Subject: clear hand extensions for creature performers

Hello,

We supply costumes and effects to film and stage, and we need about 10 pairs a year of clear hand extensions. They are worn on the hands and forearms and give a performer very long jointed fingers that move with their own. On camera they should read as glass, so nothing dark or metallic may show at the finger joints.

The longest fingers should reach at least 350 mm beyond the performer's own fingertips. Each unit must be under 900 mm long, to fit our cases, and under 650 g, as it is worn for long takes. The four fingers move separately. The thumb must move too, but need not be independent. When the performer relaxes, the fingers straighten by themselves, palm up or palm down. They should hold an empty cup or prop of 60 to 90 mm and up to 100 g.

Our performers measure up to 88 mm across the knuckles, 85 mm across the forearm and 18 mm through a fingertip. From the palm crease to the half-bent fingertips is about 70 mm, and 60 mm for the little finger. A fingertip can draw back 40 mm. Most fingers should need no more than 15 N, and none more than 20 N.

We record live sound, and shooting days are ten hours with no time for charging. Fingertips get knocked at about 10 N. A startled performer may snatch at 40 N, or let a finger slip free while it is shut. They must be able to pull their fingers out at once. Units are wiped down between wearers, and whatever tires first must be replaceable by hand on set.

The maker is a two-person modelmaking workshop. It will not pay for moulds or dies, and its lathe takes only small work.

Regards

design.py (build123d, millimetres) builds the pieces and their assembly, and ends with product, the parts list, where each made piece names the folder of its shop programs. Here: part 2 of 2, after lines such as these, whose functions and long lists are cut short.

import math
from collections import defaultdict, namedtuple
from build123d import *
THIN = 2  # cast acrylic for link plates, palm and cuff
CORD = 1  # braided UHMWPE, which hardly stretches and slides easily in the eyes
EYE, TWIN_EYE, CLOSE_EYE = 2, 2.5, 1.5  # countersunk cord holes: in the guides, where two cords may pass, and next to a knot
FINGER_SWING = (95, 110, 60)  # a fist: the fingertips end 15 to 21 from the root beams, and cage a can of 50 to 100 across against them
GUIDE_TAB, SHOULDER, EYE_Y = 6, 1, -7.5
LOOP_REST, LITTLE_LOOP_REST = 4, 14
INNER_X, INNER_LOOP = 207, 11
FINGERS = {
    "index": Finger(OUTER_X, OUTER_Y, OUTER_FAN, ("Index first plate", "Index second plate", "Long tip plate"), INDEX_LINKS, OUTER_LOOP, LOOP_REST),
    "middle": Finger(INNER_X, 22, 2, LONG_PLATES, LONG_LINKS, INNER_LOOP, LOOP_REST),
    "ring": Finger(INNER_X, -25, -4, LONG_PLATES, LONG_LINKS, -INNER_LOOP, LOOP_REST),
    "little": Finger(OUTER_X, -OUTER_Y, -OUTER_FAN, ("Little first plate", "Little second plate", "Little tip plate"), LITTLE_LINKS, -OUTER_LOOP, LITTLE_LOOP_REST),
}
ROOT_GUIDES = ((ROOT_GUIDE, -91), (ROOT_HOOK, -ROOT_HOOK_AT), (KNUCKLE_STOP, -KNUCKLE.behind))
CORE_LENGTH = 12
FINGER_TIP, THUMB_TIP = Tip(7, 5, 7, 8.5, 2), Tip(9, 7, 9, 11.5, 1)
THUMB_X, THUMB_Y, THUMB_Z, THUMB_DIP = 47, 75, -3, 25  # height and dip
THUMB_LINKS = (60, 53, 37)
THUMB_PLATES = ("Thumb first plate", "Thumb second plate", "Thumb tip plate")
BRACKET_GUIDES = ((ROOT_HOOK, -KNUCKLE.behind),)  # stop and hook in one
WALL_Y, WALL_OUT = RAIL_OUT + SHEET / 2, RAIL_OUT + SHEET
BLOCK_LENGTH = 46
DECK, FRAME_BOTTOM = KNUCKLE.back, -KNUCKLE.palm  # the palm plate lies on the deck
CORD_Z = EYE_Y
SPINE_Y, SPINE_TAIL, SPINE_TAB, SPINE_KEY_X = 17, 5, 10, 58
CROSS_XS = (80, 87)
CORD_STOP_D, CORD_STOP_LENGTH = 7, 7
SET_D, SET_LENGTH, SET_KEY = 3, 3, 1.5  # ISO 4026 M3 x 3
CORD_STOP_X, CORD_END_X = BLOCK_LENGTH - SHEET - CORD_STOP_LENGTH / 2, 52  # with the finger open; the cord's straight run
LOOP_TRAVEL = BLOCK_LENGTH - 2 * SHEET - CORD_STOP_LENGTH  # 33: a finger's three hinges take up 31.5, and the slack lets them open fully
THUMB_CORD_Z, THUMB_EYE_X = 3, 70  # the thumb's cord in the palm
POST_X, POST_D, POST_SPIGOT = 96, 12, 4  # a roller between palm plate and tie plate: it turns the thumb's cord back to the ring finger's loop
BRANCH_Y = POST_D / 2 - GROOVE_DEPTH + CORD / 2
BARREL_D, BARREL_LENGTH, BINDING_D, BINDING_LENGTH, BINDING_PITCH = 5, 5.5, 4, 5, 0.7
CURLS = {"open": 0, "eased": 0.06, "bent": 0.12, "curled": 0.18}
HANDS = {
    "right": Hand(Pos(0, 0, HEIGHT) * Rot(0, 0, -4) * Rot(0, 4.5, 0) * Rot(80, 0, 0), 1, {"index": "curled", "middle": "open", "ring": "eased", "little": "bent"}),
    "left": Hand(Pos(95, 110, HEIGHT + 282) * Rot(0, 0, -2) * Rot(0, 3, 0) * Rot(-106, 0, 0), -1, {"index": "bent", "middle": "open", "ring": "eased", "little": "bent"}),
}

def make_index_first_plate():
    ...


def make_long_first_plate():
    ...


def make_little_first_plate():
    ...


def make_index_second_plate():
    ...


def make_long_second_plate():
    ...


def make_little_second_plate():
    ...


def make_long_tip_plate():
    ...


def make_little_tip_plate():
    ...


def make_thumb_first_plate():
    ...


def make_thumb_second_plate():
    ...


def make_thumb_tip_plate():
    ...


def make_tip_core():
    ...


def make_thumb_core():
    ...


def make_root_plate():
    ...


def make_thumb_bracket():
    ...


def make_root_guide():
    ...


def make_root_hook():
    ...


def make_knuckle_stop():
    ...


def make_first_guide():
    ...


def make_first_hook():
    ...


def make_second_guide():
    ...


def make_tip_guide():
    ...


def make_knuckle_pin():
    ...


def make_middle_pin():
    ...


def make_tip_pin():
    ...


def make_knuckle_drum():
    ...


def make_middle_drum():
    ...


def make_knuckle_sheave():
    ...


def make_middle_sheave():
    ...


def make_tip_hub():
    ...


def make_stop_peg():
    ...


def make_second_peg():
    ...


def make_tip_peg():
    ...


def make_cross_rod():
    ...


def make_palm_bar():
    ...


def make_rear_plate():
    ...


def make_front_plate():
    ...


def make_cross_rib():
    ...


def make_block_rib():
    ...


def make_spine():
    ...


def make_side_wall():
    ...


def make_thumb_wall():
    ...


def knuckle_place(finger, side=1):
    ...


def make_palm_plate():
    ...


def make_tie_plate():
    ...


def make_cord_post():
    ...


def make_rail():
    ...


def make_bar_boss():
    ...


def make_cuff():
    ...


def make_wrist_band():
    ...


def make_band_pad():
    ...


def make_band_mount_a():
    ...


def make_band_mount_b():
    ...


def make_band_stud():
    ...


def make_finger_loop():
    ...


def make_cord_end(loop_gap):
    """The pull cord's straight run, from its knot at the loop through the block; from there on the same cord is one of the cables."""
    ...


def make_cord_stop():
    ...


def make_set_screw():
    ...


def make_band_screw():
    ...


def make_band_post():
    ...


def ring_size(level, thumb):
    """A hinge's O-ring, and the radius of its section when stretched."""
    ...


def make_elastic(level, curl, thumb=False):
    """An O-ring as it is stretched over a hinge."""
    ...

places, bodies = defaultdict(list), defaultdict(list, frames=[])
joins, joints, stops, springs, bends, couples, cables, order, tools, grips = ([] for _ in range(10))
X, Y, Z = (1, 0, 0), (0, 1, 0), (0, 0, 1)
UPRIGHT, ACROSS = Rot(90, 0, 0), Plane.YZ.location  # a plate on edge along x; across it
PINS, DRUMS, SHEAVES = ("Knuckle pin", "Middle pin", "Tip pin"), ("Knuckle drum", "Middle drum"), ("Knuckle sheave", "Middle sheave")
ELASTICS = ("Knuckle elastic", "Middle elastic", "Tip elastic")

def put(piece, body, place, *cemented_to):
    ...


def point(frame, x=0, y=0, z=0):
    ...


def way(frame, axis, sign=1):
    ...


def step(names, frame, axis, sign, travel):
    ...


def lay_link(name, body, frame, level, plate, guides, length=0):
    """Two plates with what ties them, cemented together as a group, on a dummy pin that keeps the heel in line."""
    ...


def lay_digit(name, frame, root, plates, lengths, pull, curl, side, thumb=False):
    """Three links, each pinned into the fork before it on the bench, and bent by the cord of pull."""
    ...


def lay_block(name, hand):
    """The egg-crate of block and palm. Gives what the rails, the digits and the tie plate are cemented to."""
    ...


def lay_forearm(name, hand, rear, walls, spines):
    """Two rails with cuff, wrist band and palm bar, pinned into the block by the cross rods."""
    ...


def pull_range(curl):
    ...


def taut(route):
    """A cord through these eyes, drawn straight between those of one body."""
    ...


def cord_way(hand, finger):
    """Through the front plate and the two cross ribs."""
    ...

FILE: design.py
def lay_finger(name, hand, digit, palm, ends):
    """A finger on its root beam, cemented under the palm plate; its cord, whose stop runs between the block's two ends, and the wearer's loop. Gives the root beam."""
    at, finger, curl, label = hand.place, FINGERS[digit], hand.curls[digit], f"{name} {digit}"
    body, pull, knuckle = f"{label} loop", f"{label} pull", at * knuckle_place(finger, hand.side) * UPRIGHT
    root = lay_link(f"{label} root", "frames", knuckle, 0, "Root plate", ROOT_GUIDES)
    links, eyes = lay_digit(label, knuckle, root, finger.plates, finger.lengths, pull, curl, hand.side)
    joins.extend([plate, palm, "glue"] for plate in root.plates)
    line = at * Pos(0, hand.side * finger.loop_y, CORD_Z)
    drawn = line * Pos(pull_range(curl)[0], 0, 0)
    tail, collar = drawn * Pos(-finger.loop_gap, 0, 0), drawn * Pos(CORD_STOP_X, 0, 0)
    loop, cord, stop = put("Finger loop", body, tail), put("Little cord end" if digit == "little" else "Cord end", body, tail), put("Cord stop", body, collar * ACROSS)
    anvil, screw = (put("Set screw", body, collar * Rot(turn, 0, 0) * Pos(0, 0, CORD / 2 + SET_LENGTH)) for turn in (0, 180))
    joins.append([cord, loop, "tie"])
    order.extend([step(["@" + label], at, Z, -1, 40), {"group": f"{label} stop", "steps": [{"put": [stop]}, step([anvil], at, Z, 1, 10)]}, step([f"@{label} stop"], at, Z, -1, 30),
                  step([loop], at, Z, -1, 30), {"put": [cord], "in_place": "threaded"}, step([screw], at, Z, -1, 10)])
    joints.append({"name": pull, "type": "slide", "on": "frames", "moves": body, "at": point(line), "axis": way(at, X, -1), "range": pull_range(curl), "holds_by": "hand"})
    stops.extend({"joint": pull, "at": end, "between": [stop, plate]} for end, plate in zip(pull_range(curl), ends))
    cables.append(taut([[body, point(collar, CORD_STOP_LENGTH / 2), way(at, X)], *cord_way(hand, finger), *eyes]))
    grips.append(links[3].plates[0])
    if digit == "middle":
        tools.append({"on": grips[-1], "at": point(knuckle, sum(finger.lengths) - CORE_LENGTH, -FINGER_TIP.palm), "payload_kg": 0.1})
    return root


def lay_thumb(name, hand, wall):
    """The thumb on its bracket. Its cord starts in the ring finger's stop, beside that finger's own, turns round the post and crosses the palm."""
    at, side, curl = hand.place, hand.side, hand.curls["ring"]
    knuckle = at * Pos(THUMB_X, side * THUMB_Y, THUMB_Z) * Rot(0, THUMB_DIP, 0) * Rot(90 - side * 90, 0, 0) * Rot(0, 0, 90)
    bracket = lay_link(f"{name} thumb bracket", "frames", knuckle, 0, "Thumb bracket", BRACKET_GUIDES)
    _, eyes = lay_digit(f"{name} thumb", knuckle, bracket, THUMB_PLATES, THUMB_LINKS, f"{name} ring pull", curl, side, thumb=True)
    joins.extend([plate, wall, "glue"] for plate in bracket.plates)
    order.append(step([f"@{name} thumb"], at, Y, side, 20))
    block = [((x, (TWIN_EYE - CORD) / 2 - INNER_LOOP, CORD_Z), X) for x in (pull_range(curl)[0] + CORD_STOP_X + SET_D / 2, BLOCK_LENGTH)]
    palm_way = [*block, *[((x, -BRANCH_Y, THUMB_CORD_Z), X) for x in (CROSS_XS[0], POST_X)], ((POST_X + BRANCH_Y, 0, THUMB_CORD_Z), Y),
                *[((x, BRANCH_Y, THUMB_CORD_Z), (-1, 0, 0)) for x in (POST_X, CROSS_XS[0])], ((THUMB_EYE_X, SPINE_Y, THUMB_CORD_Z), (-0.4, 1, 0))]
    across = [["frames" if k else f"{name} ring loop", point(at, x, side * y, z), way(at, (u, side * v, w))] for k, ((x, y, z), (u, v, w)) in enumerate(palm_way)]
    through_wall = ["frames", point(knuckle, WALL_Y - THUMB_Y, EYE_Y), way(knuckle, X)]
    cables.append(taut([*across, through_wall, *eyes]))


def lay_hand(name, hand):
    """The frame first; then the fingers on their root beams, the tie plate under them, and the thumb."""
    at = hand.place
    front, rear, walls, spines, crosses, palm = lay_block(name, hand)
    lay_forearm(name, hand, rear, walls, spines)
    roots = [lay_finger(name, hand, digit, palm, (front, rear)) for digit in FINGERS]
    post = put("Cord post", "frames", at * Pos(POST_X, 0, 0))
    tie = put("Tie plate", "frames", at * Pos(0, 0, FRAME_BOTTOM - THIN / 2), *walls, *spines, *crosses, *(plate for root in roots for plate in root.plates))
    order.extend([step([post], at, Z, -1, 40), step([tie], at, Z, -1, 10)])
    lay_thumb(name, hand, walls[0])


def pulled_to(part, digits=FINGERS):
    """These fingers of both hands, with their loops at that part of their travel."""
    return {f"{name} {digit} pull": round((part - CURLS[hand.curls[digit]]) * LOOP_TRAVEL, 3) for name, hand in HANDS.items() for digit in digits}


def copies(piece, shape):
    return [place * shape for place in places[piece]]


if __name__ == "__main__":
    for hand_name, worn_hand in HANDS.items():
        lay_hand(hand_name, worn_hand)
    assembly = Compound(children=[
        *copies("Rear plate", make_rear_plate()),  # Rear plate
        *copies("Front plate", make_front_plate()),  # Front plate
        *copies("Block rib", make_block_rib()),  # Block rib
        *copies("Spine", make_spine()),  # Spine
        *copies("Cross rib", make_cross_rib()),  # Cross rib
        *copies("Side wall", make_side_wall()),  # Side wall
        *copies("Thumb wall", make_thumb_wall()),  # Thumb wall
        *copies("Palm plate", make_palm_plate()),  # Palm plate
        *copies("Tie plate", make_tie_plate()),  # Tie plate
        *copies("Cord post", make_cord_post()),  # Cord post
        *copies("Cross rod", make_cross_rod()),  # Cross rod
        *copies("Rail", make_rail()),  # Rail
        *copies("Cuff", make_cuff()),  # Cuff
        *copies("Palm bar", make_palm_bar()),  # Palm bar
        *copies("Bar boss", make_bar_boss()),  # Bar boss
        *copies("Wrist band", make_wrist_band()),  # Wrist band
        *copies("Band pad", make_band_pad()),  # Band pad
        *copies("Band mount A", make_band_mount_a()),  # Band mount A
        *copies("Band mount B", make_band_mount_b()),  # Band mount B
        *copies("Band stud", make_band_stud()),  # Band stud
        *copies("Band screw", make_band_screw()),  # Band screw
        *copies("Band post", make_band_post()),  # Band post
        *copies("Root plate", make_root_plate()),  # Root plate
        *copies("Index first plate", make_index_first_plate()),  # Index first plate
        *copies("Long first plate", make_long_first_plate()),  # Long first plate
        *copies("Little first plate", make_little_first_plate()),  # Little first plate
        *copies("Index second plate", make_index_second_plate()),  # Index second plate
        *copies("Long second plate", make_long_second_plate()),  # Long second plate
        *copies("Little second plate", make_little_second_plate()),  # Little second plate
        *copies("Long tip plate", make_long_tip_plate()),  # Long tip plate
        *copies("Little tip plate", make_little_tip_plate()),  # Little tip plate
        *copies("Thumb bracket", make_thumb_bracket()),  # Thumb bracket
        *copies("Thumb first plate", make_thumb_first_plate()),  # Thumb first plate
        *copies("Thumb second plate", make_thumb_second_plate()),  # Thumb second plate
        *copies("Thumb tip plate", make_thumb_tip_plate()),  # Thumb tip plate
        *copies("Tip core", make_tip_core()),  # Tip core
        *copies("Thumb core", make_thumb_core()),  # Thumb core
        *copies("Root guide", make_root_guide()),  # Root guide
        *copies("Root hook", make_root_hook()),  # Root hook
        *copies("Knuckle stop", make_knuckle_stop()),  # Knuckle stop
        *copies("First guide", make_first_guide()),  # First guide
        *copies("First hook", make_first_hook()),  # First hook
        *copies("Second guide", make_second_guide()),  # Second guide
        *copies("Tip guide", make_tip_guide()),  # Tip guide
        *copies("Knuckle pin", make_knuckle_pin()),  # Knuckle pin
        *copies("Middle pin", make_middle_pin()),  # Middle pin
        *copies("Tip pin", make_tip_pin()),  # Tip pin
        *copies("Knuckle drum", make_knuckle_drum()),  # Knuckle drum
        *copies("Middle drum", make_middle_drum()),  # Middle drum
        *copies("Tip hub", make_tip_hub()),  # Tip hub
        *copies("Knuckle sheave", make_knuckle_sheave()),  # Knuckle sheave
        *copies("Middle sheave", make_middle_sheave()),  # Middle sheave
        *copies("Stop peg", make_stop_peg()),  # Stop peg
        *copies("Second peg", make_second_peg()),  # Second peg
        *copies("Tip peg", make_tip_peg()),  # Tip peg
        *copies("Finger loop", make_finger_loop()),  # Finger loop
        *copies("Cord stop", make_cord_stop()),  # Cord stop
        *copies("Set screw", make_set_screw()),  # Set screw
        *copies("Cord end", make_cord_end(LOOP_REST)),  # Cord end
        *copies("Little cord end", make_cord_end(LITTLE_LOOP_REST)),  # Little cord end
        *copies("Knuckle elastic open", make_elastic(0, "open")),  # Knuckle elastic open
        *copies("Knuckle elastic eased", make_elastic(0, "eased")),  # Knuckle elastic eased
        *copies("Knuckle elastic bent", make_elastic(0, "bent")),  # Knuckle elastic bent
        *copies("Knuckle elastic curled", make_elastic(0, "curled")),  # Knuckle elastic curled
        *copies("Knuckle elastic thumb", make_elastic(0, "eased", thumb=True)),  # Knuckle elastic thumb
        *copies("Middle elastic open", make_elastic(1, "open")),  # Middle elastic open
        *copies("Middle elastic eased", make_elastic(1, "eased")),  # Middle elastic eased
        *copies("Middle elastic bent", make_elastic(1, "bent")),  # Middle elastic bent
        *copies("Middle elastic curled", make_elastic(1, "curled")),  # Middle elastic curled
        *copies("Middle elastic thumb", make_elastic(1, "eased", thumb=True)),  # Middle elastic thumb
        *copies("Tip elastic open", make_elastic(2, "open")),  # Tip elastic open
        *copies("Tip elastic eased", make_elastic(2, "eased")),  # Tip elastic eased
        *copies("Tip elastic bent", make_elastic(2, "bent")),  # Tip elastic bent
        *copies("Tip elastic curled", make_elastic(2, "curled")),  # Tip elastic curled
        *copies("Tip elastic thumb", make_elastic(2, "eased", thumb=True)),  # Tip elastic thumb
    ])

    pieces = {name: {"folder": name.lower().replace(" ", "_"), "material": "acrylic", "finish": "clear"} for name in places}
    pieces["Wrist band"]["finish"] = "#bcdcb8 plastic"
    pieces["Band pad"].update(material="foam", finish="#bcdcb8 foam")
    pieces["Finger loop"].update(material="stainless steel 304", finish="polished stainless steel")
    for name in PINS:
        pieces[name]["material"] = "PC"
    for name, kind, length in (("Band screw", "screw with nylon locking patch", BINDING_LENGTH), ("Band post", "post", BARREL_LENGTH)):
        pieces[name] = {"bought": f"Chicago {kind}, M4 for 6 mm, head 9.5, black", "material": "stainless steel 304", "finish": "blackened steel", "grams": 1.4,
                        "threads": [{"male": name == "Band screw", "d": BINDING_D, "pitch": BINDING_PITCH, "from": [0, 0, 0], "to": [0, 0, -length]}]}
    pieces["Cord stop"].update(material="aluminium 6061-T6", finish="aluminium")
    pieces["Set screw"] = {"bought": f"ISO4026 M{SET_D}x{SET_LENGTH}", "material": "stainless steel 304", "finish": "polished stainless steel"}
    # A cord end and its cable are one length of cord
    pieces["Cord end"] = pieces["Little cord end"] = {"bought": f"braided UHMWPE cord {CORD} mm", "material": "UHMWPE", "finish": "white plastic", "flexible": True}
    for level, kind in enumerate(ELASTICS):
        for name in (name for name in places if name.startswith(kind)):
            ring, _ = ring_size(level, name.endswith("thumb"))
            pieces[name] = {"bought": f"clear silicone O-ring {ring.bore} x {ring.cord}, 50 Shore A, PTFE-powdered", "material": "silicone", "finish": "clear"}

    product = {
        "name": "Clear acrylic hand extensions, a pair",
        "yearly": 10,
        "pieces": pieces,
        "bodies": bodies,
        "joins": joins,
        "joints": joints,
        "stops": stops,
        "springs": springs,
        "bends": bends,
        "couples": couples,
        # No supply, motor or sensor. With dry PTFE on its pins and rings, a finger takes 5 N at its loop to start and 14 N to shut; the thumb adds 3 to 6 N to the ring finger's.
        # Each hand has four finger cords and a thumb cord. The thumb takes up 29.5 mm, so its cord is set with 3.5 mm of slack.
        "cables": cables,
        "order": order,
        "tools": tools,
        "show": [
            {"move": pulled_to(0), "seconds": 0.6},
            *[{"move": pulled_to(1, [digit]), "seconds": 0.6} for digit in reversed(FINGERS)],
            {"move": pulled_to(0), "seconds": 1},
            {"move": pulled_to(0.8), "seconds": 1},
            {"move": dict.fromkeys(pulled_to(0), 0), "seconds": 1},
        ],
        "stands": False,
        "mounted": ["Cuff-1", "Cuff-2"],  # worn, not fixed: cuff, wrist band and palm bar all rest on the wearer
        "carries": [{"on": grips[k:k + len(FINGERS)], "newtons": 1} for k in (0, len(FINGERS))],  # the fingertips, which close under the load and press it to the root beams
        "spec": {
            "grams": 960,
            "work": [{"drive": pull, "by": "finger", "out": pull.replace("pull", "knuckle"), "travel": FINGER_SWING[0], "newtons": 20} for pull in pulled_to(0)],
            # The left hand is the right one's mirror image. Pins, pegs and palm are sized for 40 N on a loop and a knock of 10 N on a fingertip.
            "loads": [{"joint": f"right {digit} pull", "newtons": 20 if digit == "ring" else 15} for digit in FINGERS],
        },
    }
